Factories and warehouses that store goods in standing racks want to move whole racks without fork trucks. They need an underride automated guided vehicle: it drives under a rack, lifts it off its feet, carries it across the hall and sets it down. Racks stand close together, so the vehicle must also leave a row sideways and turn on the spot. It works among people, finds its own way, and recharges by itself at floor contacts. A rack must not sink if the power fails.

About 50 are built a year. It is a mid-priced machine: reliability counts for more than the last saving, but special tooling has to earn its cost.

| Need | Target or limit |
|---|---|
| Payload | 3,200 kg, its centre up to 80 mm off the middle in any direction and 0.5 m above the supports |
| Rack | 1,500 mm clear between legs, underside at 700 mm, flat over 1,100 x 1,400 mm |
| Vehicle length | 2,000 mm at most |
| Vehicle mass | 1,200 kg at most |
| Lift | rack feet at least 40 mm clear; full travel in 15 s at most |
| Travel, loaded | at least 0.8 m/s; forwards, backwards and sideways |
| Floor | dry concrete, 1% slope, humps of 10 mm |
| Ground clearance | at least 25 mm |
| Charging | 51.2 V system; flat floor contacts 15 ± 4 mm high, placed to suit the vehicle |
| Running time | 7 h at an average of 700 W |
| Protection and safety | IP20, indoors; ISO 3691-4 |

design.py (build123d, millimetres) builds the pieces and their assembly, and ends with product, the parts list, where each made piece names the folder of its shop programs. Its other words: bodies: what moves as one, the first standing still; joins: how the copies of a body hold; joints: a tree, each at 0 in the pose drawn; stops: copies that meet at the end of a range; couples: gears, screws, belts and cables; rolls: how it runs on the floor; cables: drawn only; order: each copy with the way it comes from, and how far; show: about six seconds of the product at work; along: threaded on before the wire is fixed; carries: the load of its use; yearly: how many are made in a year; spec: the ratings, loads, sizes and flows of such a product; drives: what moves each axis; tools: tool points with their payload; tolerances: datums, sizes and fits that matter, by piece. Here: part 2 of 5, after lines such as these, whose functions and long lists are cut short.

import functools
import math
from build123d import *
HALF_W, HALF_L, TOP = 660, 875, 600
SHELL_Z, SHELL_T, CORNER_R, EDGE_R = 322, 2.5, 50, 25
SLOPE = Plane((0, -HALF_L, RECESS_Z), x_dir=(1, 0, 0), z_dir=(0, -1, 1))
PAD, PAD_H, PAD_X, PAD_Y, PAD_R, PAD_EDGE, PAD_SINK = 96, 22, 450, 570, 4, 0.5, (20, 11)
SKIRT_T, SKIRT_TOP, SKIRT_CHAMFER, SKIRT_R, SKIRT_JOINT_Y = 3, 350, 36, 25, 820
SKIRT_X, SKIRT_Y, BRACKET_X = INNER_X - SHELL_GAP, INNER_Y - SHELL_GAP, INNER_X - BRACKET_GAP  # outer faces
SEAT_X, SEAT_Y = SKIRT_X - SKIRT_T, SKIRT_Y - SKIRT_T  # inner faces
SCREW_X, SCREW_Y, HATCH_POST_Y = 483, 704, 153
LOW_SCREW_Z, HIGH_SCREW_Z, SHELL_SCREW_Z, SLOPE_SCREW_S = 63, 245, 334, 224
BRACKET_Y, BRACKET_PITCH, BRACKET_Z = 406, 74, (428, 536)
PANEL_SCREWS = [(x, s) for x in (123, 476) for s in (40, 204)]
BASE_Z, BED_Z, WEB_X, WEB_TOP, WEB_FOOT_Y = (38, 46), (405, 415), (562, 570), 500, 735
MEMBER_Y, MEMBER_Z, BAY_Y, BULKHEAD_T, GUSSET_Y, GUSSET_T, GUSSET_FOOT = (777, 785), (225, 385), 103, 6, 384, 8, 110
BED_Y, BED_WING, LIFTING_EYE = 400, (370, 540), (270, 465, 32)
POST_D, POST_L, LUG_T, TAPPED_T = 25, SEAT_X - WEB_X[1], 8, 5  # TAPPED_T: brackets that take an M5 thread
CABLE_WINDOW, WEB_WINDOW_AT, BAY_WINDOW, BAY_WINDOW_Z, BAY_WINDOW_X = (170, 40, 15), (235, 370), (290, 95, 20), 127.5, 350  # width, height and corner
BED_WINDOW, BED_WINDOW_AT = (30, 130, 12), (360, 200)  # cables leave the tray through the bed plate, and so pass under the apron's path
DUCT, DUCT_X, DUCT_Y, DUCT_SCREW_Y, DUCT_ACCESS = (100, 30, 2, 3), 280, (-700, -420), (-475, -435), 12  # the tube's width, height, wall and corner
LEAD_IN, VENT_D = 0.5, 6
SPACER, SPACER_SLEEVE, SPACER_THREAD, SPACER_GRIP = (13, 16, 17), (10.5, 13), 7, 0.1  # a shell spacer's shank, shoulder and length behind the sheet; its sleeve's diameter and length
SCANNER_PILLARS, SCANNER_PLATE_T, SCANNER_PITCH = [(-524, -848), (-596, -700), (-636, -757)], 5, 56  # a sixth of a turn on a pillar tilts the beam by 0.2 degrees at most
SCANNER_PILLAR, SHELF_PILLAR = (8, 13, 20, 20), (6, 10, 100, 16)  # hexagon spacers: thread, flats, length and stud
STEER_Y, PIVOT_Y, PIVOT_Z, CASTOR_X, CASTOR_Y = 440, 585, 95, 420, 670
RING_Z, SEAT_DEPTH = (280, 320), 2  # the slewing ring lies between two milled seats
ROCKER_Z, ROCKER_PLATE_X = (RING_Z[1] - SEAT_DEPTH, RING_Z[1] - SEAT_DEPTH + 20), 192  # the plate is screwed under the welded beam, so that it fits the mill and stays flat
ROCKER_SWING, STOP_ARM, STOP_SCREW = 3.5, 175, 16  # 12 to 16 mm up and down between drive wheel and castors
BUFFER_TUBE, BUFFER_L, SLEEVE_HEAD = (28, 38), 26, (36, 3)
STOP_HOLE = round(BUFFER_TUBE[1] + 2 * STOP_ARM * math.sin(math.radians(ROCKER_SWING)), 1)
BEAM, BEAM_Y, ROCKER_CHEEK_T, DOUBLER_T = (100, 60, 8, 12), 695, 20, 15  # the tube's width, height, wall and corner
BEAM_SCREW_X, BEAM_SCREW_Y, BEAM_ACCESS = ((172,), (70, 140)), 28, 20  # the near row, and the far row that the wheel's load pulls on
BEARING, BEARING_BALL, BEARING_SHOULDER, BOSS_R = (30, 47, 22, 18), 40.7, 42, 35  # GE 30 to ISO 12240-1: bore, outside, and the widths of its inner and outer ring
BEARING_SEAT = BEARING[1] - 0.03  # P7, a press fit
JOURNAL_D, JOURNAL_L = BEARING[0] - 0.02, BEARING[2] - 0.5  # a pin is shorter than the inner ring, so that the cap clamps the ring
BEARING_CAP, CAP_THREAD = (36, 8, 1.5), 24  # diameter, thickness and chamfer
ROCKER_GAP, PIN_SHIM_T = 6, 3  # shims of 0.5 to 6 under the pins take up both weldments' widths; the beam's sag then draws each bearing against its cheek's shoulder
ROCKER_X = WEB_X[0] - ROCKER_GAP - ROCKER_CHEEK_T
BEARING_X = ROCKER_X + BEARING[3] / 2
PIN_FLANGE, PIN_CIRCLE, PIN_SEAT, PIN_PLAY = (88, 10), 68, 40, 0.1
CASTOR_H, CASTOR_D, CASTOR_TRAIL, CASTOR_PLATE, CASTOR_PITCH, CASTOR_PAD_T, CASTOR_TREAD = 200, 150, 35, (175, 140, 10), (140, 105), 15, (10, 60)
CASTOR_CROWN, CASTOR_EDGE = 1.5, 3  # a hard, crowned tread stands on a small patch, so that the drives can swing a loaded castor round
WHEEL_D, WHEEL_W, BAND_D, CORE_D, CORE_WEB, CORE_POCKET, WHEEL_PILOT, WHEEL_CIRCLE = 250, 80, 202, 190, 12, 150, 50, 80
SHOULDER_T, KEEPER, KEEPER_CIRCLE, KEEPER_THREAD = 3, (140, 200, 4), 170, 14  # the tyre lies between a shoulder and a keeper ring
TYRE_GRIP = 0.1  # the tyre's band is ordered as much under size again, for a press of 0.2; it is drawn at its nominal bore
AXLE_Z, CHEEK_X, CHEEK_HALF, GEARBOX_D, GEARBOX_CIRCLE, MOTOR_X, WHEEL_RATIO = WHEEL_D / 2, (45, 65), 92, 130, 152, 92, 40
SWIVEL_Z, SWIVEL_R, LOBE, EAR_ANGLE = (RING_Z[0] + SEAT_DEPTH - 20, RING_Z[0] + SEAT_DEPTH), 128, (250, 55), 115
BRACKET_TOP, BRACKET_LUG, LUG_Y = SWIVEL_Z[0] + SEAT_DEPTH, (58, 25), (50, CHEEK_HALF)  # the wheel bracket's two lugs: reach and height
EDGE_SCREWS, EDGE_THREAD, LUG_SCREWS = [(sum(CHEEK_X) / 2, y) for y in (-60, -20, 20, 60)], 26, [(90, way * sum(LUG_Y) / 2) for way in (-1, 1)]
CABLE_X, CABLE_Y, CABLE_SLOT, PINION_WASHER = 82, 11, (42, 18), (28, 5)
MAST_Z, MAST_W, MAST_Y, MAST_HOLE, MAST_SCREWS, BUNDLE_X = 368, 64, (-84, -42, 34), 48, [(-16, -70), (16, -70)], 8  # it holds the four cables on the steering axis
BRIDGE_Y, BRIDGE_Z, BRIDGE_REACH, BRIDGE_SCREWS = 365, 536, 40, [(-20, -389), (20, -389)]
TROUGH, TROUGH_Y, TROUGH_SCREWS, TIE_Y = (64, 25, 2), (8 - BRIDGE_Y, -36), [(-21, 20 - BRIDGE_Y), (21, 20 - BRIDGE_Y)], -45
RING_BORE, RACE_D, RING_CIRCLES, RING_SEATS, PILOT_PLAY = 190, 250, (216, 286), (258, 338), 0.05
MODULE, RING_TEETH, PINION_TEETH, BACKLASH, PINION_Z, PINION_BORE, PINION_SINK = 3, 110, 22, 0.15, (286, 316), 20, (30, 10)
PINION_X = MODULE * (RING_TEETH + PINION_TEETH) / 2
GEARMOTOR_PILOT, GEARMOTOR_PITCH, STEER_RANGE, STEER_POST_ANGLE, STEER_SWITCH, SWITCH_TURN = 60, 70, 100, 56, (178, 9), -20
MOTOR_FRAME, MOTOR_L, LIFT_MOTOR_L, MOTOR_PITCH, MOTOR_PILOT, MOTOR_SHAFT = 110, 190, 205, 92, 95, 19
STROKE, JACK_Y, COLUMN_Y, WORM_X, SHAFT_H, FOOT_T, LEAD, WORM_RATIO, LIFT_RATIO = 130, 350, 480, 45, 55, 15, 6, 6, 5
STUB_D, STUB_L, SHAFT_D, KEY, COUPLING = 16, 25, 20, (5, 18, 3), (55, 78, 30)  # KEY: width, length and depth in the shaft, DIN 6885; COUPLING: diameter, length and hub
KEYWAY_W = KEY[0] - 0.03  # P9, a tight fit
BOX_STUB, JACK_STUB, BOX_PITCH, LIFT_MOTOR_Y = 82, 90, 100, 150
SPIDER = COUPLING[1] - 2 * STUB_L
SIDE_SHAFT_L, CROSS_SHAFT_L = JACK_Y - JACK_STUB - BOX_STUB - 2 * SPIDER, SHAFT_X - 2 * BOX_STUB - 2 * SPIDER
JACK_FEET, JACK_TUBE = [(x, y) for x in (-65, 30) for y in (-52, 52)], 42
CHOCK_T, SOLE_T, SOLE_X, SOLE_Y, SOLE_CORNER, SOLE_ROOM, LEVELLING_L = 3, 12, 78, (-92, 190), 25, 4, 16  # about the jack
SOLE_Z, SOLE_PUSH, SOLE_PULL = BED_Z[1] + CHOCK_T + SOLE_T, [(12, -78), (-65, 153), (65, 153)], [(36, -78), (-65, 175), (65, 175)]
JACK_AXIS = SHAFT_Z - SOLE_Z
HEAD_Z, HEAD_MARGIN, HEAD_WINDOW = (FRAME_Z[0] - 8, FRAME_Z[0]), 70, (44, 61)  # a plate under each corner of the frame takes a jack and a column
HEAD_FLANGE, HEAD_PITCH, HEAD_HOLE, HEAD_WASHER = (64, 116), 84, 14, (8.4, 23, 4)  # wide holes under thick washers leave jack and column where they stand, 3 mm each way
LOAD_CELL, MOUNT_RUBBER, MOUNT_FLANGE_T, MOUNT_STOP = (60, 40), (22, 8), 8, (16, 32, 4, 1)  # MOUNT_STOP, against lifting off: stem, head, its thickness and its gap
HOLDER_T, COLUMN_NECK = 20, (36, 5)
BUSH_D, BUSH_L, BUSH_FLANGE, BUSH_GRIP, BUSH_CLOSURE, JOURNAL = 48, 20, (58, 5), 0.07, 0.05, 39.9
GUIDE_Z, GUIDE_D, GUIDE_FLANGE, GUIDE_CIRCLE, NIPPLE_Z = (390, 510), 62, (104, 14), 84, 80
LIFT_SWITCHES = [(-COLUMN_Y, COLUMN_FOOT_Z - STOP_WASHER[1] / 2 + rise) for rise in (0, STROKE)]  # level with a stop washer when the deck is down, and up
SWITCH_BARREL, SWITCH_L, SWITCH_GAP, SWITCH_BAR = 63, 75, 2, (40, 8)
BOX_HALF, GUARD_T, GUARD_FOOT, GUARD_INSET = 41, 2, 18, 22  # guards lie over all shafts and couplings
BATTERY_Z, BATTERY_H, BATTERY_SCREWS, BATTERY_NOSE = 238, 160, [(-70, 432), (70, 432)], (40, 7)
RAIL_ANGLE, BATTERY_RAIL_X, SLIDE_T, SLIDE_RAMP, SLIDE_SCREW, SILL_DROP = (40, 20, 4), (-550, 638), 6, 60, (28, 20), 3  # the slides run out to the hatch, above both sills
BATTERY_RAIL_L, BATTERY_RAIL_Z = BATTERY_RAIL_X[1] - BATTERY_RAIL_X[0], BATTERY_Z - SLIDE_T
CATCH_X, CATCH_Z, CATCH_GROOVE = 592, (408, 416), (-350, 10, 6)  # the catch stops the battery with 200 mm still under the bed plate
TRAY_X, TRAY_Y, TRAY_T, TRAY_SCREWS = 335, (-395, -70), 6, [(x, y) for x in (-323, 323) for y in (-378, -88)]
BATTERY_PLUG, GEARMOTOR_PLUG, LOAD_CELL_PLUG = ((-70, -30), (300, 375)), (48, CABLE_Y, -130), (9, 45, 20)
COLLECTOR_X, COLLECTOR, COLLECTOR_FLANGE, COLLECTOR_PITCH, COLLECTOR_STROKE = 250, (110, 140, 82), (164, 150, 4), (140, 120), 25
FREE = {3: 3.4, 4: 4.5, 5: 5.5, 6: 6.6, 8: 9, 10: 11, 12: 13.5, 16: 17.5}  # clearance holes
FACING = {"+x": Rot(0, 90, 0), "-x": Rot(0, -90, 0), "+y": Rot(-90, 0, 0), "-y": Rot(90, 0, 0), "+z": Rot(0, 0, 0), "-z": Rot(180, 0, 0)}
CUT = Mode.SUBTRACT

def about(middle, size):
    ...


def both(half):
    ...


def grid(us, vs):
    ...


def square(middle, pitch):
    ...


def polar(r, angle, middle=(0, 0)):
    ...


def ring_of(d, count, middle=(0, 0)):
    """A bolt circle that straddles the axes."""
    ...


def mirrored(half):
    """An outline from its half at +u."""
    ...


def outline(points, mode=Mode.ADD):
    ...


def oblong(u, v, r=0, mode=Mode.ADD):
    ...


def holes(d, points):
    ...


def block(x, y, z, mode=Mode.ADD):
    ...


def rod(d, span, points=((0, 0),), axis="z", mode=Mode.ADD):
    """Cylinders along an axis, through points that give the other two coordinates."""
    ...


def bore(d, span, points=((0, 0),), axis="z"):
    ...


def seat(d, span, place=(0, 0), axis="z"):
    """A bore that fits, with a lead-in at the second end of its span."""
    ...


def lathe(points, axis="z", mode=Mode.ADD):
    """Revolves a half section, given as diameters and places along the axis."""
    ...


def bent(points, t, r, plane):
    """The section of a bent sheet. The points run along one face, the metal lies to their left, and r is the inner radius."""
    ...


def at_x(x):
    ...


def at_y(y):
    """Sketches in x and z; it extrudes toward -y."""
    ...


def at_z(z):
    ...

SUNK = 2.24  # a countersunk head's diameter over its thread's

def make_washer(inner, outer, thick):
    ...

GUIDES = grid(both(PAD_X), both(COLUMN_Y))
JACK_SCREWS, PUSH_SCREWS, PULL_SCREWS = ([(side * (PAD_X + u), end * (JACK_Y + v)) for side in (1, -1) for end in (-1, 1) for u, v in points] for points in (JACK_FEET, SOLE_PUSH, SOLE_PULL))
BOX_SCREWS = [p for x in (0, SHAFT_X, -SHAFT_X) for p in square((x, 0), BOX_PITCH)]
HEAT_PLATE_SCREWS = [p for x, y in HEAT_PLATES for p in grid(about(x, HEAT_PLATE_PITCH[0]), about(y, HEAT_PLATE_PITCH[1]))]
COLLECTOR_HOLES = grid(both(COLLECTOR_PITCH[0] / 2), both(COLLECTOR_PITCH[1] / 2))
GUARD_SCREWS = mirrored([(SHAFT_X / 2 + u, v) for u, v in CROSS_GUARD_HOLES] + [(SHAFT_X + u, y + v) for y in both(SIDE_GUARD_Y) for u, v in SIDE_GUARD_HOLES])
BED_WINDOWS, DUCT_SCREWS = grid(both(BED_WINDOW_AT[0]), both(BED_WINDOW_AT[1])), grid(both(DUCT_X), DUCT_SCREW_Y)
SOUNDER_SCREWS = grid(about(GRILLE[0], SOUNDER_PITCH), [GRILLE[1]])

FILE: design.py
def turned_too(points):
    """These points, and the same after half a turn of the vehicle."""
    return [*points, *((-x, -y) for x, y in points)]


def make_base_plate():
    well = mirrored([(WEB_X[0], -800), (WEB_X[0], -515), (330, -515), (330, -340), (130, -135)])
    with BuildPart() as p:
        with BuildSketch(at_z(BASE_Z[0])) as s:
            oblong(both(SEAT_X), both(SEAT_Y))
            chamfer(s.vertices(), SKIRT_CHAMFER + 12)
            for way in (1, -1):
                outline([(x, way * y) for x, y in well], CUT)
            oblong(about(COLLECTOR_X, COLLECTOR[0] + 4), both(COLLECTOR[1] / 2 + 2), 6, CUT)
            holes(6, [(COLLECTOR_X + u, v) for u, v in COLLECTOR_HOLES])
            holes(SCANNER_PILLAR[0], turned_too(SCANNER_PILLARS))
        extrude(amount=BASE_Z[1] - BASE_Z[0])
    return p.part


def make_side_web():
    with BuildPart() as p:
        with BuildSketch(at_x(WEB_X[0])):
            outline(mirrored([(WEB_FOOT_Y, BASE_Z[1]), (WEB_FOOT_Y, MEMBER_Z[0]), (MEMBER_Y[1], MEMBER_Z[0]), (MEMBER_Y[1], MEMBER_Z[1]), (MEMBER_Y[1] - 115, WEB_TOP)]))
            oblong(both(BAY_Y + 1), (BATTERY_RAIL_Z - RAIL_ANGLE[1] - 1, BED_Z[0] - 1), mode=CUT)
            for way in (1, -1):
                oblong((way * 185, way * 355), (80, 325), 25, CUT)
                with Locations((way * WEB_WINDOW_AT[0], WEB_WINDOW_AT[1])):
                    RectangleRounded(*CABLE_WINDOW, mode=CUT)
            holes(LIFTING_EYE[2], mirrored([LIFTING_EYE[:2]]))  # for four shackles, with the covers off; a finished vehicle is hoisted by M12 swivel hoist rings, each for 1,000 kg at any angle, in place of its corner pads
            holes(PIN_SEAT + 2, grid(both(PIVOT_Y), [PIVOT_Z]))
            holes(STOP_SCREW, grid(both(PIVOT_Y), [PIVOT_Z + STOP_ARM]))
            holes(8, BATTERY_SCREWS)
            holes(5, SOUNDER_SCREWS)
        extrude(amount=WEB_X[1] - WEB_X[0])
    return p.part


def make_bulkhead():
    with BuildPart() as p:
        with BuildSketch(at_y(-BAY_Y)):
            oblong(both(WEB_X[0]), (BASE_Z[1], BED_Z[0]))
            with Locations(*grid((-BAY_WINDOW_X, 0, BAY_WINDOW_X), [BAY_WINDOW_Z])):
                RectangleRounded(*BAY_WINDOW, mode=CUT)
        extrude(amount=BULKHEAD_T)
    return p.part


def make_window_grommet(window, plate):
    """A rubber lining with a flange on z = 0, and a barb behind the plate."""
    w, h, r = window
    with BuildPart() as p:
        for z, thick, more in ((0, 2, 5), (-plate, plate, 0), (-plate - 2, 2, 0.8)):
            with BuildSketch(at_z(z)):
                RectangleRounded(w + 2 * more, h + 2 * more, r + more)
                RectangleRounded(w - 4, h - 4, r - 2, mode=CUT)
            extrude(amount=thick)
    return p.part


SLIDE_HOLES = grid(both(BATTERY_RAIL_L / 2 - SLIDE_SCREW[0]), [SLIDE_SCREW[1]])  # it fits either way round; only the end at the hatch is screwed, so that the plastic can grow
SLIDE_SINK = 0.5
SLIDE_SECTION = [(2, 0), (RAIL_ANGLE[0] + 0.5, 0), (RAIL_ANGLE[0] + 0.5, -RAIL_ANGLE[2] - 0.5), (RAIL_ANGLE[0] - 10, -RAIL_ANGLE[2] - 0.5), (RAIL_ANGLE[0] - 10, -RAIL_ANGLE[2] - 3.5),
                 (RAIL_ANGLE[0] + 3.5, -RAIL_ANGLE[2] - 3.5), (RAIL_ANGLE[0] + 3.5, SLIDE_T), (2, SLIDE_T)]


def make_battery_rail():
    wide, high, wall = RAIL_ANGLE
    with BuildPart() as p:
        with BuildSketch(Plane.YZ):
            outline([(0, 0), (wide, 0), (wide, wall), (wall, wall), (wall, high), (0, high)])
        extrude(amount=BATTERY_RAIL_L / 2, both=True)
        bore(6, (0, wall), SLIDE_HOLES)
    return p.part


def make_battery_slide():
    """A wear strip that hooks round the rail's edge, with a ramp at each end."""
    half, run = BATTERY_RAIL_L / 2, 10 * math.tan(math.radians(SLIDE_RAMP))
    with BuildPart() as p:
        with BuildSketch(Plane.YZ):
            outline(SLIDE_SECTION)
        extrude(amount=half + run, both=True)
        with BuildSketch(Plane.XZ):
            outline(mirrored([(half + run, -10), (half - run, 10)]))
        extrude(amount=2 * RAIL_ANGLE[0], both=True, mode=Mode.INTERSECT)
        with Locations(*[(*q, SLIDE_T) for q in SLIDE_HOLES]):
            CounterSinkHole(FREE[6] / 2, SUNK * 6 / 2 + SLIDE_SINK, counter_sink_angle=90)
    return p.part


def make_catch_lug():
    with BuildPart() as p:
        with BuildSketch(at_z(CATCH_Z[0])):
            oblong((WEB_X[1], CATCH_X + 18), both(18))
            holes(12, [(CATCH_X, 0)])
        extrude(amount=CATCH_Z[1] - CATCH_Z[0])
    return p.part


def make_battery_catch():
    """An index plunger, from the face that it bears on; its knob lifts the pin out of the battery's groove."""
    tip = BATTERY_Z + BATTERY_H - CATCH_GROOVE[2] + 1 - CATCH_Z[1]
    with BuildPart() as p:
        lathe([(0, tip), (7, tip), (8, tip + 0.5), (8, -12), (12, -12), (12, 0), (14, 0), (14, 16), (25, 20), (25, 28), (20, 31), (0, 31)])
        with BuildSketch():
            RegularPolygon(14 / 2 + 1.5, 6, major_radius=False)
        extrude(amount=6)
    return p.part


DUCT_HOLES = grid([y - sum(DUCT_Y) / 2 for y in DUCT_SCREW_Y], [0])


def make_cable_duct():
    """It takes the panel's cables over the rocker and under the apron."""
    w, h, wall, r = DUCT
    with BuildPart() as p:
        with BuildSketch(Plane.YZ):
            RectangleRounded(w, h, r)
            RectangleRounded(w - 2 * wall, h - 2 * wall, r - wall, mode=CUT)
        extrude(amount=(DUCT_Y[1] - DUCT_Y[0]) / 2, both=True)
        bore(FREE[6], (-h / 2, 0), DUCT_HOLES)
        bore(DUCT_ACCESS, (0, h / 2), DUCT_HOLES)
    return p.part


def make_gusset():
    with BuildPart() as p:
        with BuildSketch(at_y(GUSSET_T / 2)):
            outline([(WEB_X[0], BASE_Z[1]), (WEB_X[0], BED_Z[0]), (BED_WING[0], BED_Z[0]), (BED_WING[0], BED_Z[0] - 30), (WEB_X[0] - GUSSET_FOOT, BASE_Z[1] + 30), (WEB_X[0] - GUSSET_FOOT, BASE_Z[1])])
        extrude(amount=GUSSET_T)
    return p.part


def make_bed_plate():
    with BuildPart() as p:
        with BuildSketch(at_z(BED_Z[0])):
            oblong(both(WEB_X[0]), both(BED_WING[1]))
            for way in (1, -1):
                oblong(both(BED_WING[0]), (way * BED_Y, way * HALF_L), 20, CUT)
                oblong((way * 100, way * 310), (135, 368), 20, CUT)
            for x in both(DUCT_X):
                oblong(about(x, DUCT[0] - 30), (DUCT_SCREW_Y[0] - 15, 10 - BED_Y), 8)
            with Locations(*BED_WINDOWS):
                RectangleRounded(*BED_WINDOW, mode=CUT)
            oblong(both(TRAY_X - 28), (-370, -130), 15, CUT)
            oblong(both(64), (125, 368), 10, CUT)
            holes(JACK_TUBE + SOLE_ROOM, grid(both(PAD_X), both(JACK_Y)))
            holes(GUIDE_D + SOLE_ROOM, GUIDES)
            holes(10, PULL_SCREWS)
            holes(8, BOX_SCREWS)
            holes(6, TRAY_SCREWS + HEAT_PLATE_SCREWS + DUCT_SCREWS + turned_too(BRIDGE_SCREWS))
            holes(5, GUARD_SCREWS)
        extrude(amount=BED_Z[1] - BED_Z[0])
    return p.part


def make_end_member():
    with BuildPart() as p:
        with BuildSketch(at_y(-MEMBER_Y[0])):
            oblong(both(WEB_X[0]), MEMBER_Z)
            for way in (1, -1):
                oblong((way * 40, way * 440), (MEMBER_Z[0] + 35, MEMBER_Z[1] - 35), 25, CUT)
        extrude(amount=MEMBER_Y[1] - MEMBER_Y[0])
    return p.part


def make_bumper_bar():
    with BuildPart() as p:
        with BuildSketch(at_y(LUG_T - SEAT_Y)):
            oblong(both(SCREW_X + 25), (BASE_Z[1], BASE_Z[1] + 50))
            holes(8, grid(both(SCREW_X), [LOW_SCREW_Z]))
        extrude(amount=LUG_T)
    return p.part


def make_skirt_lug():
    with BuildPart() as p:
        with BuildSketch(at_x(SEAT_X - LUG_T)):
            oblong(both(25), (BASE_Z[1], LOW_SCREW_Z + 15))
            holes(8, [(0, LOW_SCREW_Z)])
        extrude(amount=LUG_T)
    return p.part


POST_THREAD = 16


def post(length, tapped=True):
    with BuildPart() as p:
        rod(POST_D, (0, length))
        chamfer(p.edges().group_by(Axis.Z)[-1], 1)
        if tapped:
            bore(8, (length - POST_THREAD, length))
            bore(6.8, (length - POST_THREAD - 4, length))
    return p.part


def make_skirt_post():
    return post(POST_L)


def make_steering_stop():
    return post(ROCKER_Z[0] - SWIVEL_Z[0], tapped=False)


def make_pivot_doubler():
    with BuildPart() as p:
        with BuildSketch() as s:
            outline(mirrored([(52, -45), (52, 50), (26, STOP_ARM + 26)]))
            fillet(s.vertices(), 8)
            holes(8, ring_of(PIN_CIRCLE, 6))
            holes(STOP_SCREW, [(0, STOP_ARM)])
        extrude(amount=DOUBLER_T)
        seat(PIN_SEAT, (0, DOUBLER_T))
    return p.part


def make_shell_bracket():
    half, z = BRACKET_PITCH / 2 + 25, (BRACKET_Z[0] - 14, BRACKET_Z[1] + 14)
    with BuildPart() as p:
        extrude(bent([(WEB_X[1], -half), (BRACKET_X, -half), (BRACKET_X, half), (WEB_X[1], half)], TAPPED_T, TAPPED_T, at_z(z[0])), z[1] - z[0], dir=(0, 0, 1))
        bore(SPACER[0], (BRACKET_X - TAPPED_T, BRACKET_X), grid(both(BRACKET_PITCH / 2), BRACKET_Z), "x")
    return p.part


def make_slope_stay():
    under = SLOPE.offset(-SHELL_T)
    tip, foot = (under.from_local_coords((0, s, 0)) for s in (SLOPE_SCREW_S + 13, 0))
    knee = (-MEMBER_Y[0], foot.Z - foot.Y - MEMBER_Y[0])
    with BuildPart() as p:
        extrude(bent([(tip.Y, tip.Z), knee, (knee[0], MEMBER_Z[1] - 40)], TAPPED_T, TAPPED_T, at_x(-17)), 34, dir=(1, 0, 0))
        with BuildSketch(under):
            with Locations((0, SLOPE_SCREW_S), *mirrored([(SCREW_X - PANEL_SCREWS[-1][0], PANEL_SCREWS[-1][1])])):
                Circle(5 / 2)
        extrude(amount=-TAPPED_T, mode=CUT)
    return p.part


def make_cable_bridge():
    shelf = BRIDGE_Z - TAPPED_T
    with BuildPart() as p:
        extrude(bent([(-BED_Y, BED_Z[1]), (-BRIDGE_Y, BED_Z[1]), (-BRIDGE_Y, shelf), (BRIDGE_REACH - BRIDGE_Y, shelf)], TAPPED_T, TAPPED_T, at_x(-TROUGH[0] / 2)), TROUGH[0], dir=(1, 0, 0))
        bore(FREE[6], (BED_Z[1], BED_Z[1] + TAPPED_T), BRIDGE_SCREWS)
        bore(5, (shelf, BRIDGE_Z), TROUGH_SCREWS)
    return p.part


def make_cable_trough():
    """A drive unit's cables lie loose in it, free to twist, and are tied only at its inner end."""
    w, h, t = TROUGH
    with BuildPart() as p:
        extrude(bent([(-w / 2, h), (-w / 2, 0), (w / 2, 0), (w / 2, h)], t, t, at_y(TROUGH_Y[0])), TROUGH_Y[1] - TROUGH_Y[0], dir=(0, 1, 0))
        bore(FREE[5], (0, t), TROUGH_SCREWS)
        for x in (-22, 0, 22):
            block(about(x, 4), about(TIE_Y, 8), (0, t), CUT)
    return p.part


def make_switch_bar():
    """It hangs from the bed plate's edge, beside the front right column."""
    width, t = SWITCH_BAR
    with BuildPart() as p:
        with BuildSketch(at_x(BED_WING[0] - t)):
            oblong(about(-COLUMN_Y, width), (LIFT_SWITCHES[0][1] - width / 2, BED_Z[1]), 2)
            holes(12, LIFT_SWITCHES)
        extrude(amount=t)
    return p.part


# ---------------------------------------------------------------- The rockers
STEER_POSTS = [polar(PINION_X, a) for a in both(STEER_POST_ANGLE)]
STEER_SWITCHES = [polar(STEER_SWITCH[0], SWITCH_TURN + a) for a in both(STEER_SWITCH[1])]
CASTOR_SCREWS = grid(both(CASTOR_PITCH[0] / 2), both(CASTOR_PITCH[1] / 2))
CASTOR_LEG_L = ROCKER_Z[1] - CASTOR_H - CASTOR_PAD_T
ROCKER_JIG_HOLES = grid(both(150), both(110))
BEAM_HOLES = mirrored([(x, way * BEAM_SCREW_Y) for row, way in zip(BEAM_SCREW_X, (1, -1)) for x in row])


def ring_seat(pilot, outside, z):
    """A flat seat for one ring of the slewing bearing, round a pilot that centres it."""
    lathe([(pilot - PILOT_PLAY, z[0]), (outside, z[0]), (outside, z[1]), (pilot - PILOT_PLAY, z[1])], mode=CUT)


def make_rocker_plate():
    """About the steering axis."""
    beam = STEER_Y - BEAM_Y
    with BuildPart() as p:
        with BuildSketch(at_z(ROCKER_Z[0])) as s:
            outline(mirrored([(ROCKER_PLATE_X, beam - BEAM[0] / 2), (ROCKER_PLATE_X, 100), (135, 188)]))
            fillet(s.vertices(), 20)
            holes(RING_BORE, [(0, 0)])
            holes(FREE[12], ring_of(RING_CIRCLES[1], 8))
            holes(12, STEER_SWITCHES + [(x, beam + y) for x, y in BEAM_HOLES])
            holes(FREE[8], ROCKER_JIG_HOLES)
        extrude(amount=ROCKER_Z[1] - ROCKER_Z[0])
        ring_seat(RACE_D, RING_SEATS[1], (ROCKER_Z[0], RING_Z[1]))
    return p.part


def box_tube(length):
    w, h, wall, r = BEAM
    with BuildPart() as p:
        with BuildSketch(Plane.YZ):
            RectangleRounded(w, h, r)
            RectangleRounded(w - 2 * wall, h - 2 * wall, r - wall, mode=CUT)
        extrude(amount=length / 2, both=True)
        bore(VENT_D, (h / 2 - wall, h / 2))
    return p.part


def make_rocker_beam():
    with BuildPart() as p:
        add(box_tube(2 * ROCKER_X))
        bore(FREE[12], (-BEAM[1] / 2, 0), BEAM_HOLES)
        bore(BEAM_ACCESS, (0, BEAM[1] / 2), BEAM_HOLES)
    return p.part


def make_castor_leg():
    return box_tube(CASTOR_LEG_L)


def make_castor_pad():
    with BuildPart() as p:
        with BuildSketch():
            RectangleRounded(*CASTOR_PLATE[:2], 10)
            holes(12, CASTOR_SCREWS)
        extrude(amount=CASTOR_PAD_T)
    return p.part


def make_rocker_cheek():
    """About the pivot, in y and z. The bearing goes in from the inner face, against a shoulder."""
    back, low, top = PIVOT_Y - BEAM_Y - BEAM[0] / 2 - 5, ROCKER_Z[0] - PIVOT_Z - 12, ROCKER_Z[1] + BEAM[1] - PIVOT_Z + 8
    inner, face = STOP_HOLE / 2 + 22, ROCKER_CHEEK_T / 2
    with BuildPart() as p:
        with BuildSketch(at_x(-face)) as s:
            outline([(back, low), (-90, low - 30), (-BOSS_R, 30), (-BOSS_R, -BOSS_R), (BOSS_R, -BOSS_R), (inner, STOP_ARM), (inner, low + 10), (back + BEAM[0] + 15, top), (back, top)])
            fillet(s.vertices().group_by(Axis.Y)[0], BOSS_R - 4)
            fillet(s.vertices().filter_by(lambda v: v.Y > BOSS_R / 2), 10)
            holes(STOP_HOLE, [(0, STOP_ARM)])
            holes(BEARING_SHOULDER, [(0, 0)])
        extrude(amount=ROCKER_CHEEK_T)
        seat(BEARING_SEAT, (BEARING[3] - face, -face), axis="x")
    return p.part


def make_left_rocker_cheek():
    with BuildPart() as p:
        add(mirror(make_rocker_cheek(), Plane.YZ, mode=Mode.PRIVATE))
    return p.part


def make_bearing_outer_ring():
    with BuildPart() as p:
        rod(BEARING[1], both(BEARING[3] / 2))
        Sphere(BEARING_BALL / 2 + 0.03, mode=CUT)
    return p.part


def make_bearing_inner_ring():
    with BuildPart() as p:
        Sphere(BEARING_BALL / 2)
        rod(BEARING[1], both(BEARING[2] / 2), mode=Mode.INTERSECT)
        bore(BEARING[0], both(BEARING[2] / 2))
    return p.part


PIN_X = WEB_X[1] + DOUBLER_T + PIN_SHIM_T  # the face of the pin's flange
PIN_SHOULDER = PIN_X - BEARING_X - BEARING[2] / 2
PIN_L, PIN_SPIGOT = PIN_SHOULDER + JOURNAL_L, PIN_SEAT - PIN_PLAY
PIN_SECTION = [(0, -PIN_L), (JOURNAL_D - 2, -PIN_L), (JOURNAL_D, 1 - PIN_L), (JOURNAL_D, -PIN_SHOULDER), (PIN_SPIGOT - 2, -PIN_SHOULDER), (PIN_SPIGOT, 1 - PIN_SHOULDER), (PIN_SPIGOT, 0),
               (PIN_FLANGE[0], 0), (PIN_FLANGE[0], PIN_FLANGE[1] - 1), (PIN_FLANGE[0] - 2, PIN_FLANGE[1]), (0, PIN_FLANGE[1])]


def end_thread(z, way):
    """M12 in the end of a pin."""
    for d, depth in ((12, CAP_THREAD), (10.2, CAP_THREAD + 6)):
        bore(d, (z, z + way * depth))


def make_pivot_pin():
    with BuildPart() as p:
        lathe(PIN_SECTION)
        bore(FREE[8], (0, PIN_FLANGE[1]), ring_of(PIN_CIRCLE, 6))
        end_thread(-PIN_L, 1)
    return p.part


CAP_SECTION = [(FREE[12], 0), (BEARING_CAP[0], 0), (BEARING_CAP[0], BEARING_CAP[1] - BEARING_CAP[2]), (BEARING_CAP[0] - 2 * BEARING_CAP[2], BEARING_CAP[1]), (SUNK * 12, BEARING_CAP[1]),
               (FREE[12], BEARING_CAP[1] - (SUNK * 12 - FREE[12]) / 2)]


def make_bearing_cap():
    """It clamps a spherical bearing's inner ring on a pivot pin or a guide column."""
    with BuildPart() as p:
        lathe(CAP_SECTION)
    return p.part


def make_pivot_shim():
    with BuildPart() as p:
        with BuildSketch():
            Circle(PIN_FLANGE[0] / 2)
            holes(PIN_SEAT + 1, [(0, 0)])
            holes(FREE[8], ring_of(PIN_CIRCLE, 6))
        extrude(amount=PIN_SHIM_T)
    return p.part


SLEEVE_L = BUFFER_L + SLEEVE_HEAD[1]
SLEEVE_SECTION = [(FREE[STOP_SCREW], 0), (BUFFER_TUBE[0] - 1, 0), (BUFFER_TUBE[0], 0.5), (BUFFER_TUBE[0], BUFFER_L), (SLEEVE_HEAD[0], BUFFER_L), (SLEEVE_HEAD[0], SLEEVE_L), (FREE[STOP_SCREW], SLEEVE_L)]


def make_stop_sleeve():
    with BuildPart() as p:
        lathe(SLEEVE_SECTION)
    return p.part


def make_stop_buffer():
    return make_washer(*BUFFER_TUBE, BUFFER_L)


def make_castor_plate():
    low = CASTOR_H - CASTOR_PLATE[2]
    with BuildPart() as p:
        with BuildSketch(at_z(low)):
            RectangleRounded(*CASTOR_PLATE[:2], 10)
            holes(FREE[12], CASTOR_SCREWS)
        extrude(amount=CASTOR_PLATE[2])
        rod(120, (low - 16, low))
        bore(70.1, (low - 16, low))
        bore(90.2, (low - 4, low + 4.1))
    return p.part


def make_castor_fork():
    low, axle = CASTOR_H - CASTOR_PLATE[2], (CASTOR_TRAIL, CASTOR_D / 2)
    with BuildPart() as p:
        rod(120, (low - 30, low - 16.1))
        rod(70, (low - 16.1, low - 3.9))
        rod(90, (low - 3.9, low + 4))
        with BuildSketch(at_x(1 - CASTOR_TREAD[0])):
            outline([(-50, low - 30), (50, low - 30), (axle[0] + 28, axle[1]), (axle[0] - 28, axle[1])])
            with Locations(axle):
                Circle(28)
            holes(25.1, [axle])
        extrude(amount=2 * CASTOR_TREAD[0] - 2)
    return p.part


def make_castor_wheels():
    near, far = CASTOR_TREAD
    rim = CASTOR_D - 2 * CASTOR_CROWN
    with BuildPart() as p:
        half = [(0, far), (40, far), (40, far - 7), (110, far - 7), (116, far), (rim - 2 * CASTOR_EDGE, far), (rim, far - CASTOR_EDGE), (rim, near + CASTOR_EDGE), (rim - 2 * CASTOR_EDGE, near),
                (50, near), (50, near - 0.9), (25, near - 0.9)]
        lathe(half + [(d, -x) for d, x in half[::-1]], "x")
        for side in both(1):
            ends = [(rim / 2, side * x) for x in (near + CASTOR_EDGE, far - CASTOR_EDGE)]
            with BuildSketch(Plane.YX) as crown:
                with BuildLine():
                    ThreePointArc(ends[0], (CASTOR_D / 2, side * (near + far) / 2), ends[1])
                    Line(*ends)
                make_face()
            revolve(crown.sketch, Axis.X)
    return p.part


# ---------------------------------------------------------------- The drive units
def gear(teeth):
    """An involute spur gear, 20 degrees, with a tooth on +x."""
    pitch = MODULE * teeth / 2
    base, tip, root = pitch * math.cos(math.radians(20)), pitch + MODULE, pitch - 1.25 * MODULE
    involute = lambda r: math.tan(a := math.acos(min(base / r, 1))) - a
    half = lambda r: math.degrees((math.pi * MODULE / 2 - BACKLASH) / (2 * pitch) + involute(pitch) - involute(r))
    start, edges = max(base, root), []
    for k in range(teeth):
        a, b = 360 * k / teeth, 360 * (k + 1) / teeth
        for side in (-1, 1):
            edges.append(Edge.make_three_point_arc(*(polar(r, a + side * half(r)) for r in (start, (start + tip) / 2, tip))))
            if root < base:
                edges.append(Edge.make_line(*(polar(r, a + side * half(r)) for r in (root, base))))
        edges.append(Edge.make_line(polar(tip, a - half(tip)), polar(tip, a + half(tip))))
        edges.append(Edge.make_line(polar(root, a + half(root)), polar(root, b - half(root))))
    return Face(Wire(edges))


def swivel_blank():
    with BuildPart() as p:
        with BuildSketch(at_z(SWIVEL_Z[0])):
            Circle(SWIVEL_R)
            oblong((-LOBE[0], 0), both(LOBE[1]), 15)
            for angle in both(EAR_ANGLE):  # the limit switches see these ears
                with Locations(Rot(0, 0, SWITCH_TURN + angle)):
                    oblong((0, STEER_SWITCH[0] + 4), both(13), 5)
            with Locations(*grid(both(CABLE_X), [0])):
                SlotOverall(*CABLE_SLOT, rotation=90, mode=CUT)
            holes(6, square((-PINION_X, 0), GEARMOTOR_PITCH) + MAST_SCREWS)
            holes(12, ring_of(RING_CIRCLES[0], 8) + LUG_SCREWS)
            holes(FREE[10], EDGE_SCREWS)
            holes(GEARMOTOR_PILOT, [(-PINION_X, 0)])
        extrude(amount=SWIVEL_Z[1] - SWIVEL_Z[0])
    return p.part


def make_swivel_plate():
    with BuildPart() as p:
        add(swivel_blank())
        block((CHEEK_X[0], SWIVEL_R), both(SWIVEL_R), (SWIVEL_Z[0], BRACKET_TOP), CUT)  # the wheel bracket's seat, whose shoulder sets it square
        seat(GEARMOTOR_PILOT, SWIVEL_Z[::-1], (-PINION_X, 0))
        ring_seat(RING_BORE, RING_SEATS[0], (RING_Z[0], SWIVEL_Z[1]))  # cut with the gearmotor's seat in one set-up, which sets the pinion's backlash
    return p.part


def make_cable_mast():
    heel, riser, tip = MAST_Y
    with BuildPart() as p:
        extrude(bent([(heel, SWIVEL_Z[1]), (riser, SWIVEL_Z[1]), (riser, MAST_Z), (tip, MAST_Z)], TAPPED_T, TAPPED_T, at_x(-MAST_W / 2)), MAST_W, dir=(1, 0, 0))
        bore(MAST_HOLE, (MAST_Z, MAST_Z + TAPPED_T))
        bore(FREE[6], (SWIVEL_Z[1], SWIVEL_Z[1] + TAPPED_T), MAST_SCREWS)
    return p.part


def make_mast_grommet():
    """A slit insert that grips both motor cables and both encoder cables."""
    top = MAST_Z + TAPPED_T
    with BuildPart() as p:
        rod(MAST_HOLE + 0.5, (MAST_Z, top))
        rod(MAST_HOLE + 6, (top, top + 3))
        for d, places in ((13, [(BUNDLE_X, CABLE_Y)]), (9, [(-BUNDLE_X, CABLE_Y)]), (7, grid(both(BUNDLE_X), [-CABLE_Y]))):
            bore(d, (MAST_Z, top + 3), places)
    return p.part


BRACKET_H = BRACKET_TOP - AXLE_Z


def make_wheel_bracket():
    """About the axle. It is screwed under the swivel plate by its top edge and two lugs."""
    thick, (reach, high) = CHEEK_X[1] - CHEEK_X[0], BRACKET_LUG
    with BuildPart() as p:
        with BuildSketch():
            Circle(CHEEK_HALF)
            oblong(both(CHEEK_HALF), (0, BRACKET_H))
            holes(8, ring_of(GEARBOX_CIRCLE, 8))
        extrude(amount=thick)
        for way in (1, -1):
            block([way * y for y in LUG_Y], (BRACKET_H - high, BRACKET_H), (thick, reach))
        seat(GEARBOX_D, (0, thick))
        bore(FREE[12], (BRACKET_H - high, BRACKET_H), [(y, x - CHEEK_X[0]) for x, y in LUG_SCREWS], "y")
        for d, depth in ((10, EDGE_THREAD), (8.5, EDGE_THREAD + 5)):
            bore(d, (BRACKET_H - depth, BRACKET_H), [(y, x - CHEEK_X[0]) for x, y in EDGE_SCREWS], "y")
    return p.part


RING_SINK = 18


def make_inner_ring():
    low = RING_Z[0]
    with BuildPart() as p:
        lathe([(RING_BORE, low + LEAD_IN), (RING_BORE + 2 * LEAD_IN, low), (RACE_D - 0.1, low), (RACE_D - 0.1, low + 14), (RACE_D + 11.9, low + 20), (RACE_D - 0.1, low + 26), (RACE_D - 0.1, low + 35), (RING_BORE, low + 35)])
        with Locations(*[(*q, low + 35) for q in ring_of(RING_CIRCLES[0], 8)]):
            CounterBoreHole(FREE[12] / 2, 10, RING_SINK)
    return p.part


def make_toothed_ring():
    low, top = RING_Z
    with BuildPart() as p:
        extrude(Pos(0, 0, top) * gear(RING_TEETH), 35, dir=(0, 0, -1))
        lathe([(0, low), (RACE_D, low), (RACE_D, low + 14), (RACE_D + 12, low + 20), (RACE_D, low + 26), (RACE_D, top - LEAD_IN), (RACE_D + 2 * LEAD_IN, top), (0, top)], mode=CUT)
        bore(12, (top - 26, top), ring_of(RING_CIRCLES[1], 8))
    return p.part


PINION_W, PINION_KEY = PINION_Z[1] - PINION_Z[0], (6, 12.8)  # DIN 6885 keyway: width, and reach from the axis


def make_pinion():
    with BuildPart() as p:
        extrude(gear(PINION_TEETH), PINION_W, dir=(0, 0, 1))
        with Locations((0, 0, PINION_W)):
            CounterBoreHole(PINION_BORE / 2, PINION_SINK[0] / 2, PINION_SINK[1])
        block((0, PINION_KEY[1]), both(PINION_KEY[0] / 2), (0, PINION_W), CUT)
    return p.part


def make_pinion_washer():
    return make_washer(FREE[8], *PINION_WASHER)

def make_grommet(motor_cable, underside):
    """A slit insert for the swivel plate's slot; it grips a motor cable and an encoder cable."""
    with BuildPart() as p:
        for z, more in (((underside, SWIVEL_Z[1]), 0.5), ((underside - 3, underside), 6)):
            with BuildSketch(at_z(z[0])):
                SlotOverall(*(size + more for size in CABLE_SLOT), rotation=90)
                holes(motor_cable, [(0, CABLE_Y)])
                holes(7, [(0, -CABLE_Y)])
            extrude(amount=z[1] - z[0])
    return p.part


def make_steering_gearmotor():
    with BuildPart() as p:
        block(both(43), both(43), (-10, 0))
        bore(FREE[6], (-10, 0), square((0, 0), GEARMOTOR_PITCH))
        rod(GEARMOTOR_PILOT - 0.04, (0, 5))
        rod(80, (-92, -10))
        block(both(30), both(30), (-205, -92))
        rod(16, (30, GEARMOTOR_PLUG[0]), grid(both(GEARMOTOR_PLUG[1]), GEARMOTOR_PLUG[2:]), "x")
        bore(28.1, (-12, 5))
        bore(40.2, (-30.1, -12))
    return p.part


SHAFT_TIP = PINION_Z[1] - SWIVEL_Z[0] - PINION_SINK[1] - 1


def make_steering_shaft():
    seat, tip = PINION_Z[0] - SWIVEL_Z[0], SHAFT_TIP
    with BuildPart() as p:
        lathe([(0, -30), (40, -30), (40, -12.1), (28, -12.1), (28, seat), (PINION_BORE - 0.03, seat), (PINION_BORE - 0.03, tip), (0, tip)])
        block((6, PINION_KEY[1] - 0.3), both(PINION_KEY[0] / 2 - 0.02), (seat, tip))
        bore(8, (tip - 18, tip))
    return p.part


CORE_W, SHOULDER_D = WHEEL_W + SHOULDER_T, CORE_D + 7
CORE_SECTION = [(WHEEL_PILOT, 0), (CORE_D - 2, 0), (CORE_D + TYRE_GRIP, 3), (CORE_D + TYRE_GRIP, WHEEL_W), (SHOULDER_D, WHEEL_W), (SHOULDER_D, CORE_W), (CORE_POCKET + 2, CORE_W), (CORE_POCKET, CORE_W - 1),
                (CORE_POCKET, CORE_WEB + 4), (CORE_POCKET - 8, CORE_WEB), (WHEEL_PILOT + 2, CORE_WEB), (WHEEL_PILOT, CORE_WEB - 1)]
FLANGE_X = CORE_WEB - WHEEL_W / 2


def make_wheel_core():
    with BuildPart() as p:
        lathe(CORE_SECTION)
        bore(FREE[10], (0, CORE_WEB), ring_of(WHEEL_CIRCLE, 8))
        bore(6, (0, KEEPER_THREAD), ring_of(KEEPER_CIRCLE, 6))
        bore(5, (0, KEEPER_THREAD + 4), ring_of(KEEPER_CIRCLE, 6))
    return p.part


def make_tyre_keeper():
    inner, outer, thick = KEEPER
    with BuildPart() as p:
        rod(outer, (-thick, 0))
        bore(inner, (-thick, 0))
        bore(FREE[6], (-thick, 0), ring_of(KEEPER_CIRCLE, 6))
    return p.part


def make_tyre_band():
    with BuildPart() as p:
        lathe([(CORE_D, 0), (BAND_D, 0), (BAND_D, WHEEL_W), (CORE_D + 2, WHEEL_W), (CORE_D, WHEEL_W - 1)])
    return p.part


def make_tyre():
    with BuildPart() as p:
        lathe([(BAND_D, 0), (WHEEL_D - 10, 0), (WHEEL_D, 5), (WHEEL_D, WHEEL_W - 5), (WHEEL_D - 10, WHEEL_W), (BAND_D, WHEEL_W)])
    return p.part


def motor_seat(face):
    """A gearbox's square flange for the servo motor, with the recess for its pilot."""
    block(both(MOTOR_FRAME / 2), both(MOTOR_FRAME / 2), (face - 15, face))
    bore(MOTOR_PILOT + 0.04, (face - 4, face))
    bore(8, (face - 18, face), square((0, 0), MOTOR_PITCH))


def make_wheel_gearbox():
    """Along the axle, from the middle of the wheel."""
    with BuildPart() as p:
        rod(GEARBOX_D - 0.04, (-8, CHEEK_X[1]))
        rod(170, (CHEEK_X[1], MOTOR_X - 15))
        bore(FREE[8], (CHEEK_X[1], MOTOR_X), ring_of(GEARBOX_CIRCLE, 8))
        motor_seat(MOTOR_X)
        lathe([(0, -8), (100.1, -8), (100.1, 4.9), (110.2, 4.9), (110.2, 15.1), (100.1, 15.1), (100.1, 30), (50.2, 30), (50.2, 40.1), (40.1, 40.1), (40.1, MOTOR_X), (0, MOTOR_X)], mode=CUT)
    return p.part


def make_wheel_gearbox_output():
    with BuildPart() as p:
        lathe([(0, FLANGE_X - 6), (WHEEL_PILOT - 0.03, FLANGE_X - 6), (WHEEL_PILOT - 0.03, FLANGE_X), (110, FLANGE_X), (110, -9), (100, -9), (100, 5), (110, 5), (110, 15), (100, 15), (100, 29.9), (0, 29.9)])
        bore(10, (FLANGE_X, FLANGE_X + 18), ring_of(WHEEL_CIRCLE, 8))
    return p.part


def motor_socket(face):
    """The keyed clamp hub that takes the motor's shaft."""
    bore(MOTOR_SHAFT, (face - 42, face))
    block(both(3), (0, 12.3), (face - 42, face), CUT)


def make_wheel_gearbox_input():
    with BuildPart() as p:
        rod(50, (30.1, 40))
        rod(40, (40, MOTOR_X - 5))
        motor_socket(MOTOR_X)
    return p.part


MOTOR_PLUGS = [(x, 68, 100) for x in both(CABLE_Y)]  # power with brake, and encoder; they face the flange


def make_servo_motor(length=MOTOR_L):
    with BuildPart() as p:
        with BuildSketch():
            RectangleRounded(MOTOR_FRAME, MOTOR_FRAME, 6)
            holes(FREE[8], square((0, 0), MOTOR_PITCH))
        extrude(amount=10)
        with BuildSketch():
            RegularPolygon(MOTOR_FRAME / 2 - 1, 8, major_radius=False, rotation=22.5)
        extrude(amount=length)
        rod(MOTOR_PILOT, (-3, 0))
        for x, y, z in MOTOR_PLUGS:
            rod(20, (z, z + 45), [(x, y)])
            block(about(x, 16), (50, y), (z + 25, z + 45))
        bore(25.1, (-3, length - 20))
        bore(61, (19.9, length - 59.9))
    return p.part


def make_servo_rotor(length=MOTOR_L):
    with BuildPart() as p:
        lathe([(0, -40), (MOTOR_SHAFT - 0.02, -40), (MOTOR_SHAFT - 0.02, -5), (25, -5), (25, 20), (60, 20), (60, length - 60), (25, length - 60), (25, length - 21), (0, length - 21)])
        block(both(2.99), (6, 12), (-37, -9))
    return p.part


def make_limit_switch():
    """An M12 barrel with its plug, from its sensing face."""
    with BuildPart() as p:
        rod(12, (0, SWITCH_BARREL))
        rod(10, (SWITCH_BARREL, SWITCH_L))
    return p.part


# ---------------------------------------------------------------- The lift
def stub_key(middle, axis):
    """The key of a bought shaft end; it points to +z."""
    spans = [about(middle, KEY[1]), both(KEY[0] / 2 - 0.01)]
    block(*(spans if axis == "x" else spans[::-1]), (0, STUB_D / 2 + KEY[0] - KEY[2]))


def shaft_section(length):
    half = [(0, length / 2), (STUB_D - 1, length / 2), (STUB_D - 0.02, length / 2 - 0.5), (STUB_D - 0.02, length / 2 - STUB_L), (SHAFT_D, length / 2 - STUB_L)]
    return [(d, -z) for d, z in half] + half[::-1]


def line_shaft(length):
    with BuildPart() as p:
        lathe(shaft_section(length), "x")
        with BuildSketch(at_z(STUB_D / 2 - KEY[2])):
            with Locations(*grid(both((length - STUB_L) / 2), [0])):
                SlotOverall(KEY[1], KEYWAY_W)
        extrude(amount=STUB_D, mode=CUT)
    return p.part


def make_side_shaft():
    return line_shaft(SIDE_SHAFT_L)


def make_cross_shaft():
    return line_shaft(CROSS_SHAFT_L)


def make_key():
    with BuildPart() as p:
        with BuildSketch():
            SlotOverall(KEY[1], KEY[0])
        extrude(amount=KEY[0])
    return p.part


HUB = (COUPLING[1] / 2 - COUPLING[2], COUPLING[1] / 2)
SHELL_FROM, SHELL_SEAT, SHELL_SCREWS = SPIDER / 2 - 1, 10, grid([HUB[1] - STUB_L / 2], both(17))


def keyed_bore(span):
    bore(STUB_D, span, axis="x")
    block(span, both(KEY[0] / 2), (0, STUB_D / 2 + 2.3), CUT)


def make_coupling():
    """A clamp hub at -x, and at +x a hub that is split, so that a shaft is laid in between two units that stand fast."""
    with BuildPart() as p:
        rod(COUPLING[0], both(HUB[1]), axis="x")
        keyed_bore(HUB)
        keyed_bore([-x for x in HUB])
        block((-SHELL_FROM, -HUB[1]), (0, COUPLING[0]), both(0.75), CUT)
        block((SHELL_FROM - 0.5, HUB[1]), both(COUPLING[0]), (-0.5, COUPLING[0]), CUT)
        bore(6, (-15, 0), SHELL_SCREWS)
    return p.part


def make_coupling_shell():
    span = (SHELL_FROM, HUB[1])
    with BuildPart() as p:
        rod(COUPLING[0], span, axis="x")
        block(span, both(COUPLING[0]), (-COUPLING[0], 0.5), CUT)
        keyed_bore(span)
        bore(FREE[6], (0, SHELL_SEAT), SHELL_SCREWS)
        bore(11, (SHELL_SEAT, COUPLING[0]), SHELL_SCREWS)
    return p.part


def bevel_housing():
    with BuildSketch(at_z(-SHAFT_H)) as foot:
        RectangleRounded(BOX_PITCH + 20, BOX_PITCH + 20, 8)
        holes(FREE[8], square((0, 0), BOX_PITCH))
    extrude(foot.sketch, FOOT_T)
    block(both(BOX_HALF), both(BOX_HALF), both(BOX_HALF))


def bevel_room():
    block(both(24.1), both(24.1), both(24.1), CUT)
    bore(STUB_D + 0.05, both(BOX_HALF), axis="y")


def make_bevel_box():
    """About the crossing of its shafts; the input comes from -x."""
    with BuildPart() as p:
        bevel_housing()
        bevel_room()
        bore(STUB_D + 0.05, (-BOX_HALF, 0), axis="x")
    return p.part


def make_bevel_input():
    with BuildPart() as p:
        lathe([(0, -BOX_STUB), (STUB_D, -BOX_STUB), (STUB_D, -BOX_STUB + STUB_L), (24, -BOX_STUB + STUB_L), (24, -41.1), (STUB_D, -41.1), (STUB_D, -24), (46, -24), (26, -14), (0, -14)], "x")
        stub_key(STUB_L / 2 - BOX_STUB, "x")
    return p.part


def make_bevel_output(hand=1):
    """Its crown gear lies at -y in a right-hand box, and at +y in a left-hand one."""
    with BuildPart() as p:
        rod(STUB_D, both(BOX_STUB), axis="y")
        lathe([(d, hand * y) for d, y in ((0, -24), (46, -24), (26, -14), (0, -14))], "y")
        for way in (1, -1):
            rod(24, (way * 41.1, way * (BOX_STUB - STUB_L)), axis="y")
            stub_key(way * (BOX_STUB - STUB_L / 2), "y")
    return p.part


def make_lift_gearbox_output():
    return make_bevel_output()


def make_lift_gearbox():
    """A bevel box with a planetary stage on its input, which comes from -x."""
    with BuildPart() as flange:
        motor_seat(LIFT_MOTOR_Y)
    with BuildPart() as p:
        bevel_housing()
        rod(80, (15 - LIFT_MOTOR_Y, -BOX_HALF), axis="x")
        add(FACING["-x"] * flange.part)
        bevel_room()
        bore(20.1, (-100, 0), axis="x")
        bore(40.1, (-LIFT_MOTOR_Y, -99.9), axis="x")
    return p.part


def make_lift_gearbox_input():
    with BuildPart() as p:
        lathe([(0, 14), (26, 14), (46, 24), (20, 24), (20, 100), (40, 100), (40, LIFT_MOTOR_Y - 5), (0, LIFT_MOTOR_Y - 5)])
        motor_socket(LIFT_MOTOR_Y)
    return p.part


MOUNT_H = LOAD_CELL[1] + MOUNT_RUBBER[1] + MOUNT_FLANGE_T
SPINDLE_D, SPINDLE_END, SPINDLE_KEY, JACK_H = 30, (20, 18), (6, 11), HEAD_Z[0] - MOUNT_H - SOLE_Z  # SPINDLE_KEY keeps it from turning: width, and reach from the axis
NUT_Z = about(JACK_AXIS, 70)


def make_jack_housing():
    worm, top = [(-WORM_X, JACK_AXIS)], 2 * JACK_AXIS
    with BuildPart() as p:
        with BuildSketch():
            oblong((-78, 43), both(64), 8)
            holes(FREE[10], JACK_FEET)
        extrude(amount=FOOT_T)
        block((-70, 42), both(42), (FOOT_T, top))
        rod(JACK_TUBE, (NUT_Z[0] - STROKE - 4, 0))
        bore(SPINDLE_D + 4, (NUT_Z[0] - STROKE - 2, NUT_Z[0]))
        bore(SPINDLE_D + 0.1, (NUT_Z[0], top))
        bore(44.1, (NUT_Z[0], NUT_Z[1] + 0.1))
        bore(70, about(JACK_AXIS, 34))
        bore(STUB_D + 0.05, both(42), worm, "y")
        bore(24, both(25.1), worm, "y")
        block((SPINDLE_KEY[1] + 0.2, SPINDLE_D), both(SPINDLE_KEY[0] / 2 - 0.05), (NUT_Z[1] + 0.1, top))
    return p.part


def make_jack_worm():
    with BuildPart() as p:
        rod(STUB_D, both(JACK_STUB), axis="y")
        rod(22, both(25), axis="y")
        for way in (1, -1):
            rod(24, (way * 42.1, way * (JACK_STUB - STUB_L)), axis="y")
            stub_key(way * (JACK_STUB - STUB_L / 2), "y")
    return p.part


def make_jack_wheel():
    with BuildPart() as p:
        rod(44, NUT_Z)
        rod(2 * WORM_X - 23, about(JACK_AXIS, 30))
        bore(SPINDLE_D + 0.1, NUT_Z)
    return p.part


def make_jack_spindle():
    with BuildPart() as p:
        rod(SPINDLE_D, (NUT_Z[0] + 2 - STROKE, JACK_H))
        block((SPINDLE_KEY[1], SPINDLE_D), both(SPINDLE_KEY[0] / 2), (NUT_Z[0] - STROKE, JACK_H - 1), CUT)
        rod(SPINDLE_END[0], (JACK_H, JACK_H + SPINDLE_END[1]))
    return p.part


HEAD_HOLES = grid([0], both(HEAD_PITCH / 2))


def make_load_sensor():
    """A weigh module's cell takes the place of the jack's head; two plugs chain the four on one bus."""
    (d, high), (x, reach, z), (stem, head, thick, gap) = LOAD_CELL, LOAD_CELL_PLUG, MOUNT_STOP
    with BuildPart() as p:
        rod(d, (0, high))
        rod(10, (d / 2 - 5, reach), grid(both(x), [z]), "y")
        rod(stem, (high, MOUNT_H + gap))
        rod(head, (MOUNT_H + gap, MOUNT_H + gap + thick))
        bore(SPINDLE_END[0], (0, SPINDLE_END[1] + 4))
    return p.part


def make_mount_rubber():
    return make_washer(MOUNT_RUBBER[0], LOAD_CELL[0], MOUNT_RUBBER[1])


def head_flange(hole, thick):
    with BuildSketch() as s:
        RectangleRounded(*HEAD_FLANGE, 12)
        holes(hole, [(0, 0)])
        holes(8, HEAD_HOLES)
    extrude(s.sketch, -thick)


def make_mount_flange():
    with BuildPart() as p:
        head_flange(MOUNT_RUBBER[0], MOUNT_FLANGE_T)
    return p.part


def make_column_holder():
    """The bearing goes in from above, where the head plate shuts it in."""
    with BuildPart() as p:
        head_flange(BEARING_SHOULDER, HOLDER_T)
        seat(BEARING_SEAT, (-BEARING[3], 0))
    return p.part


GUIDE_SPOT = (0, COLUMN_Y - JACK_Y)
SOLE_OUTLINE = [(-SOLE_X, SOLE_Y[1]), (-SOLE_X, SOLE_Y[0] + SOLE_CORNER), (SOLE_CORNER - SOLE_X, SOLE_Y[0]), (SOLE_X, SOLE_Y[0]), (SOLE_X, SOLE_Y[1])]


def sole_blank(thick, guide_hole, pull_hole):
    with BuildSketch() as s:
        outline(SOLE_OUTLINE)
        fillet(s.vertices(), 8)
        holes(JACK_TUBE + SOLE_ROOM, [(0, 0)])
        holes(guide_hole, [GUIDE_SPOT])
        holes(pull_hole, SOLE_PULL)
        holes(10, SOLE_PUSH)
    extrude(s.sketch, thick / 2, both=True)


def make_sole_plate():
    """Either face may lie on top, so that one piece serves all four corners."""
    with BuildPart() as p:
        sole_blank(SOLE_T, GUIDE_D, FREE[10])
        bore(10, both(SOLE_T / 2), JACK_FEET)
        bore(8, both(SOLE_T / 2), ring_of(GUIDE_CIRCLE, 4, GUIDE_SPOT))
        for z in both(SOLE_T / 2):
            seat(GUIDE_D, (0, z), GUIDE_SPOT)
    return p.part


def make_chock():
    with BuildPart() as p:
        sole_blank(CHOCK_T, GUIDE_D + SOLE_ROOM, FREE[10])
    return p.part


GUIDE_L, GUIDE_SEAT, GUIDE_SPIGOT = GUIDE_Z[1] - GUIDE_Z[0], SOLE_Z - GUIDE_Z[0], GUIDE_D - PILOT_PLAY
GUIDE_SECTION = [(BUSH_D + 1.5, 0), (GUIDE_SPIGOT - 2, 0), (GUIDE_SPIGOT, 1), (GUIDE_SPIGOT, GUIDE_SEAT), (GUIDE_FLANGE[0], GUIDE_SEAT), (GUIDE_FLANGE[0], GUIDE_SEAT + GUIDE_FLANGE[1]), (GUIDE_D + 4, GUIDE_SEAT + GUIDE_FLANGE[1]),
                 (GUIDE_D, GUIDE_SEAT + GUIDE_FLANGE[1] + 2), (GUIDE_D, GUIDE_L - 1), (GUIDE_D - 2, GUIDE_L), (BUSH_D + 1.5, GUIDE_L), (BUSH_D, GUIDE_L - 0.75), (BUSH_D, 0.75)]
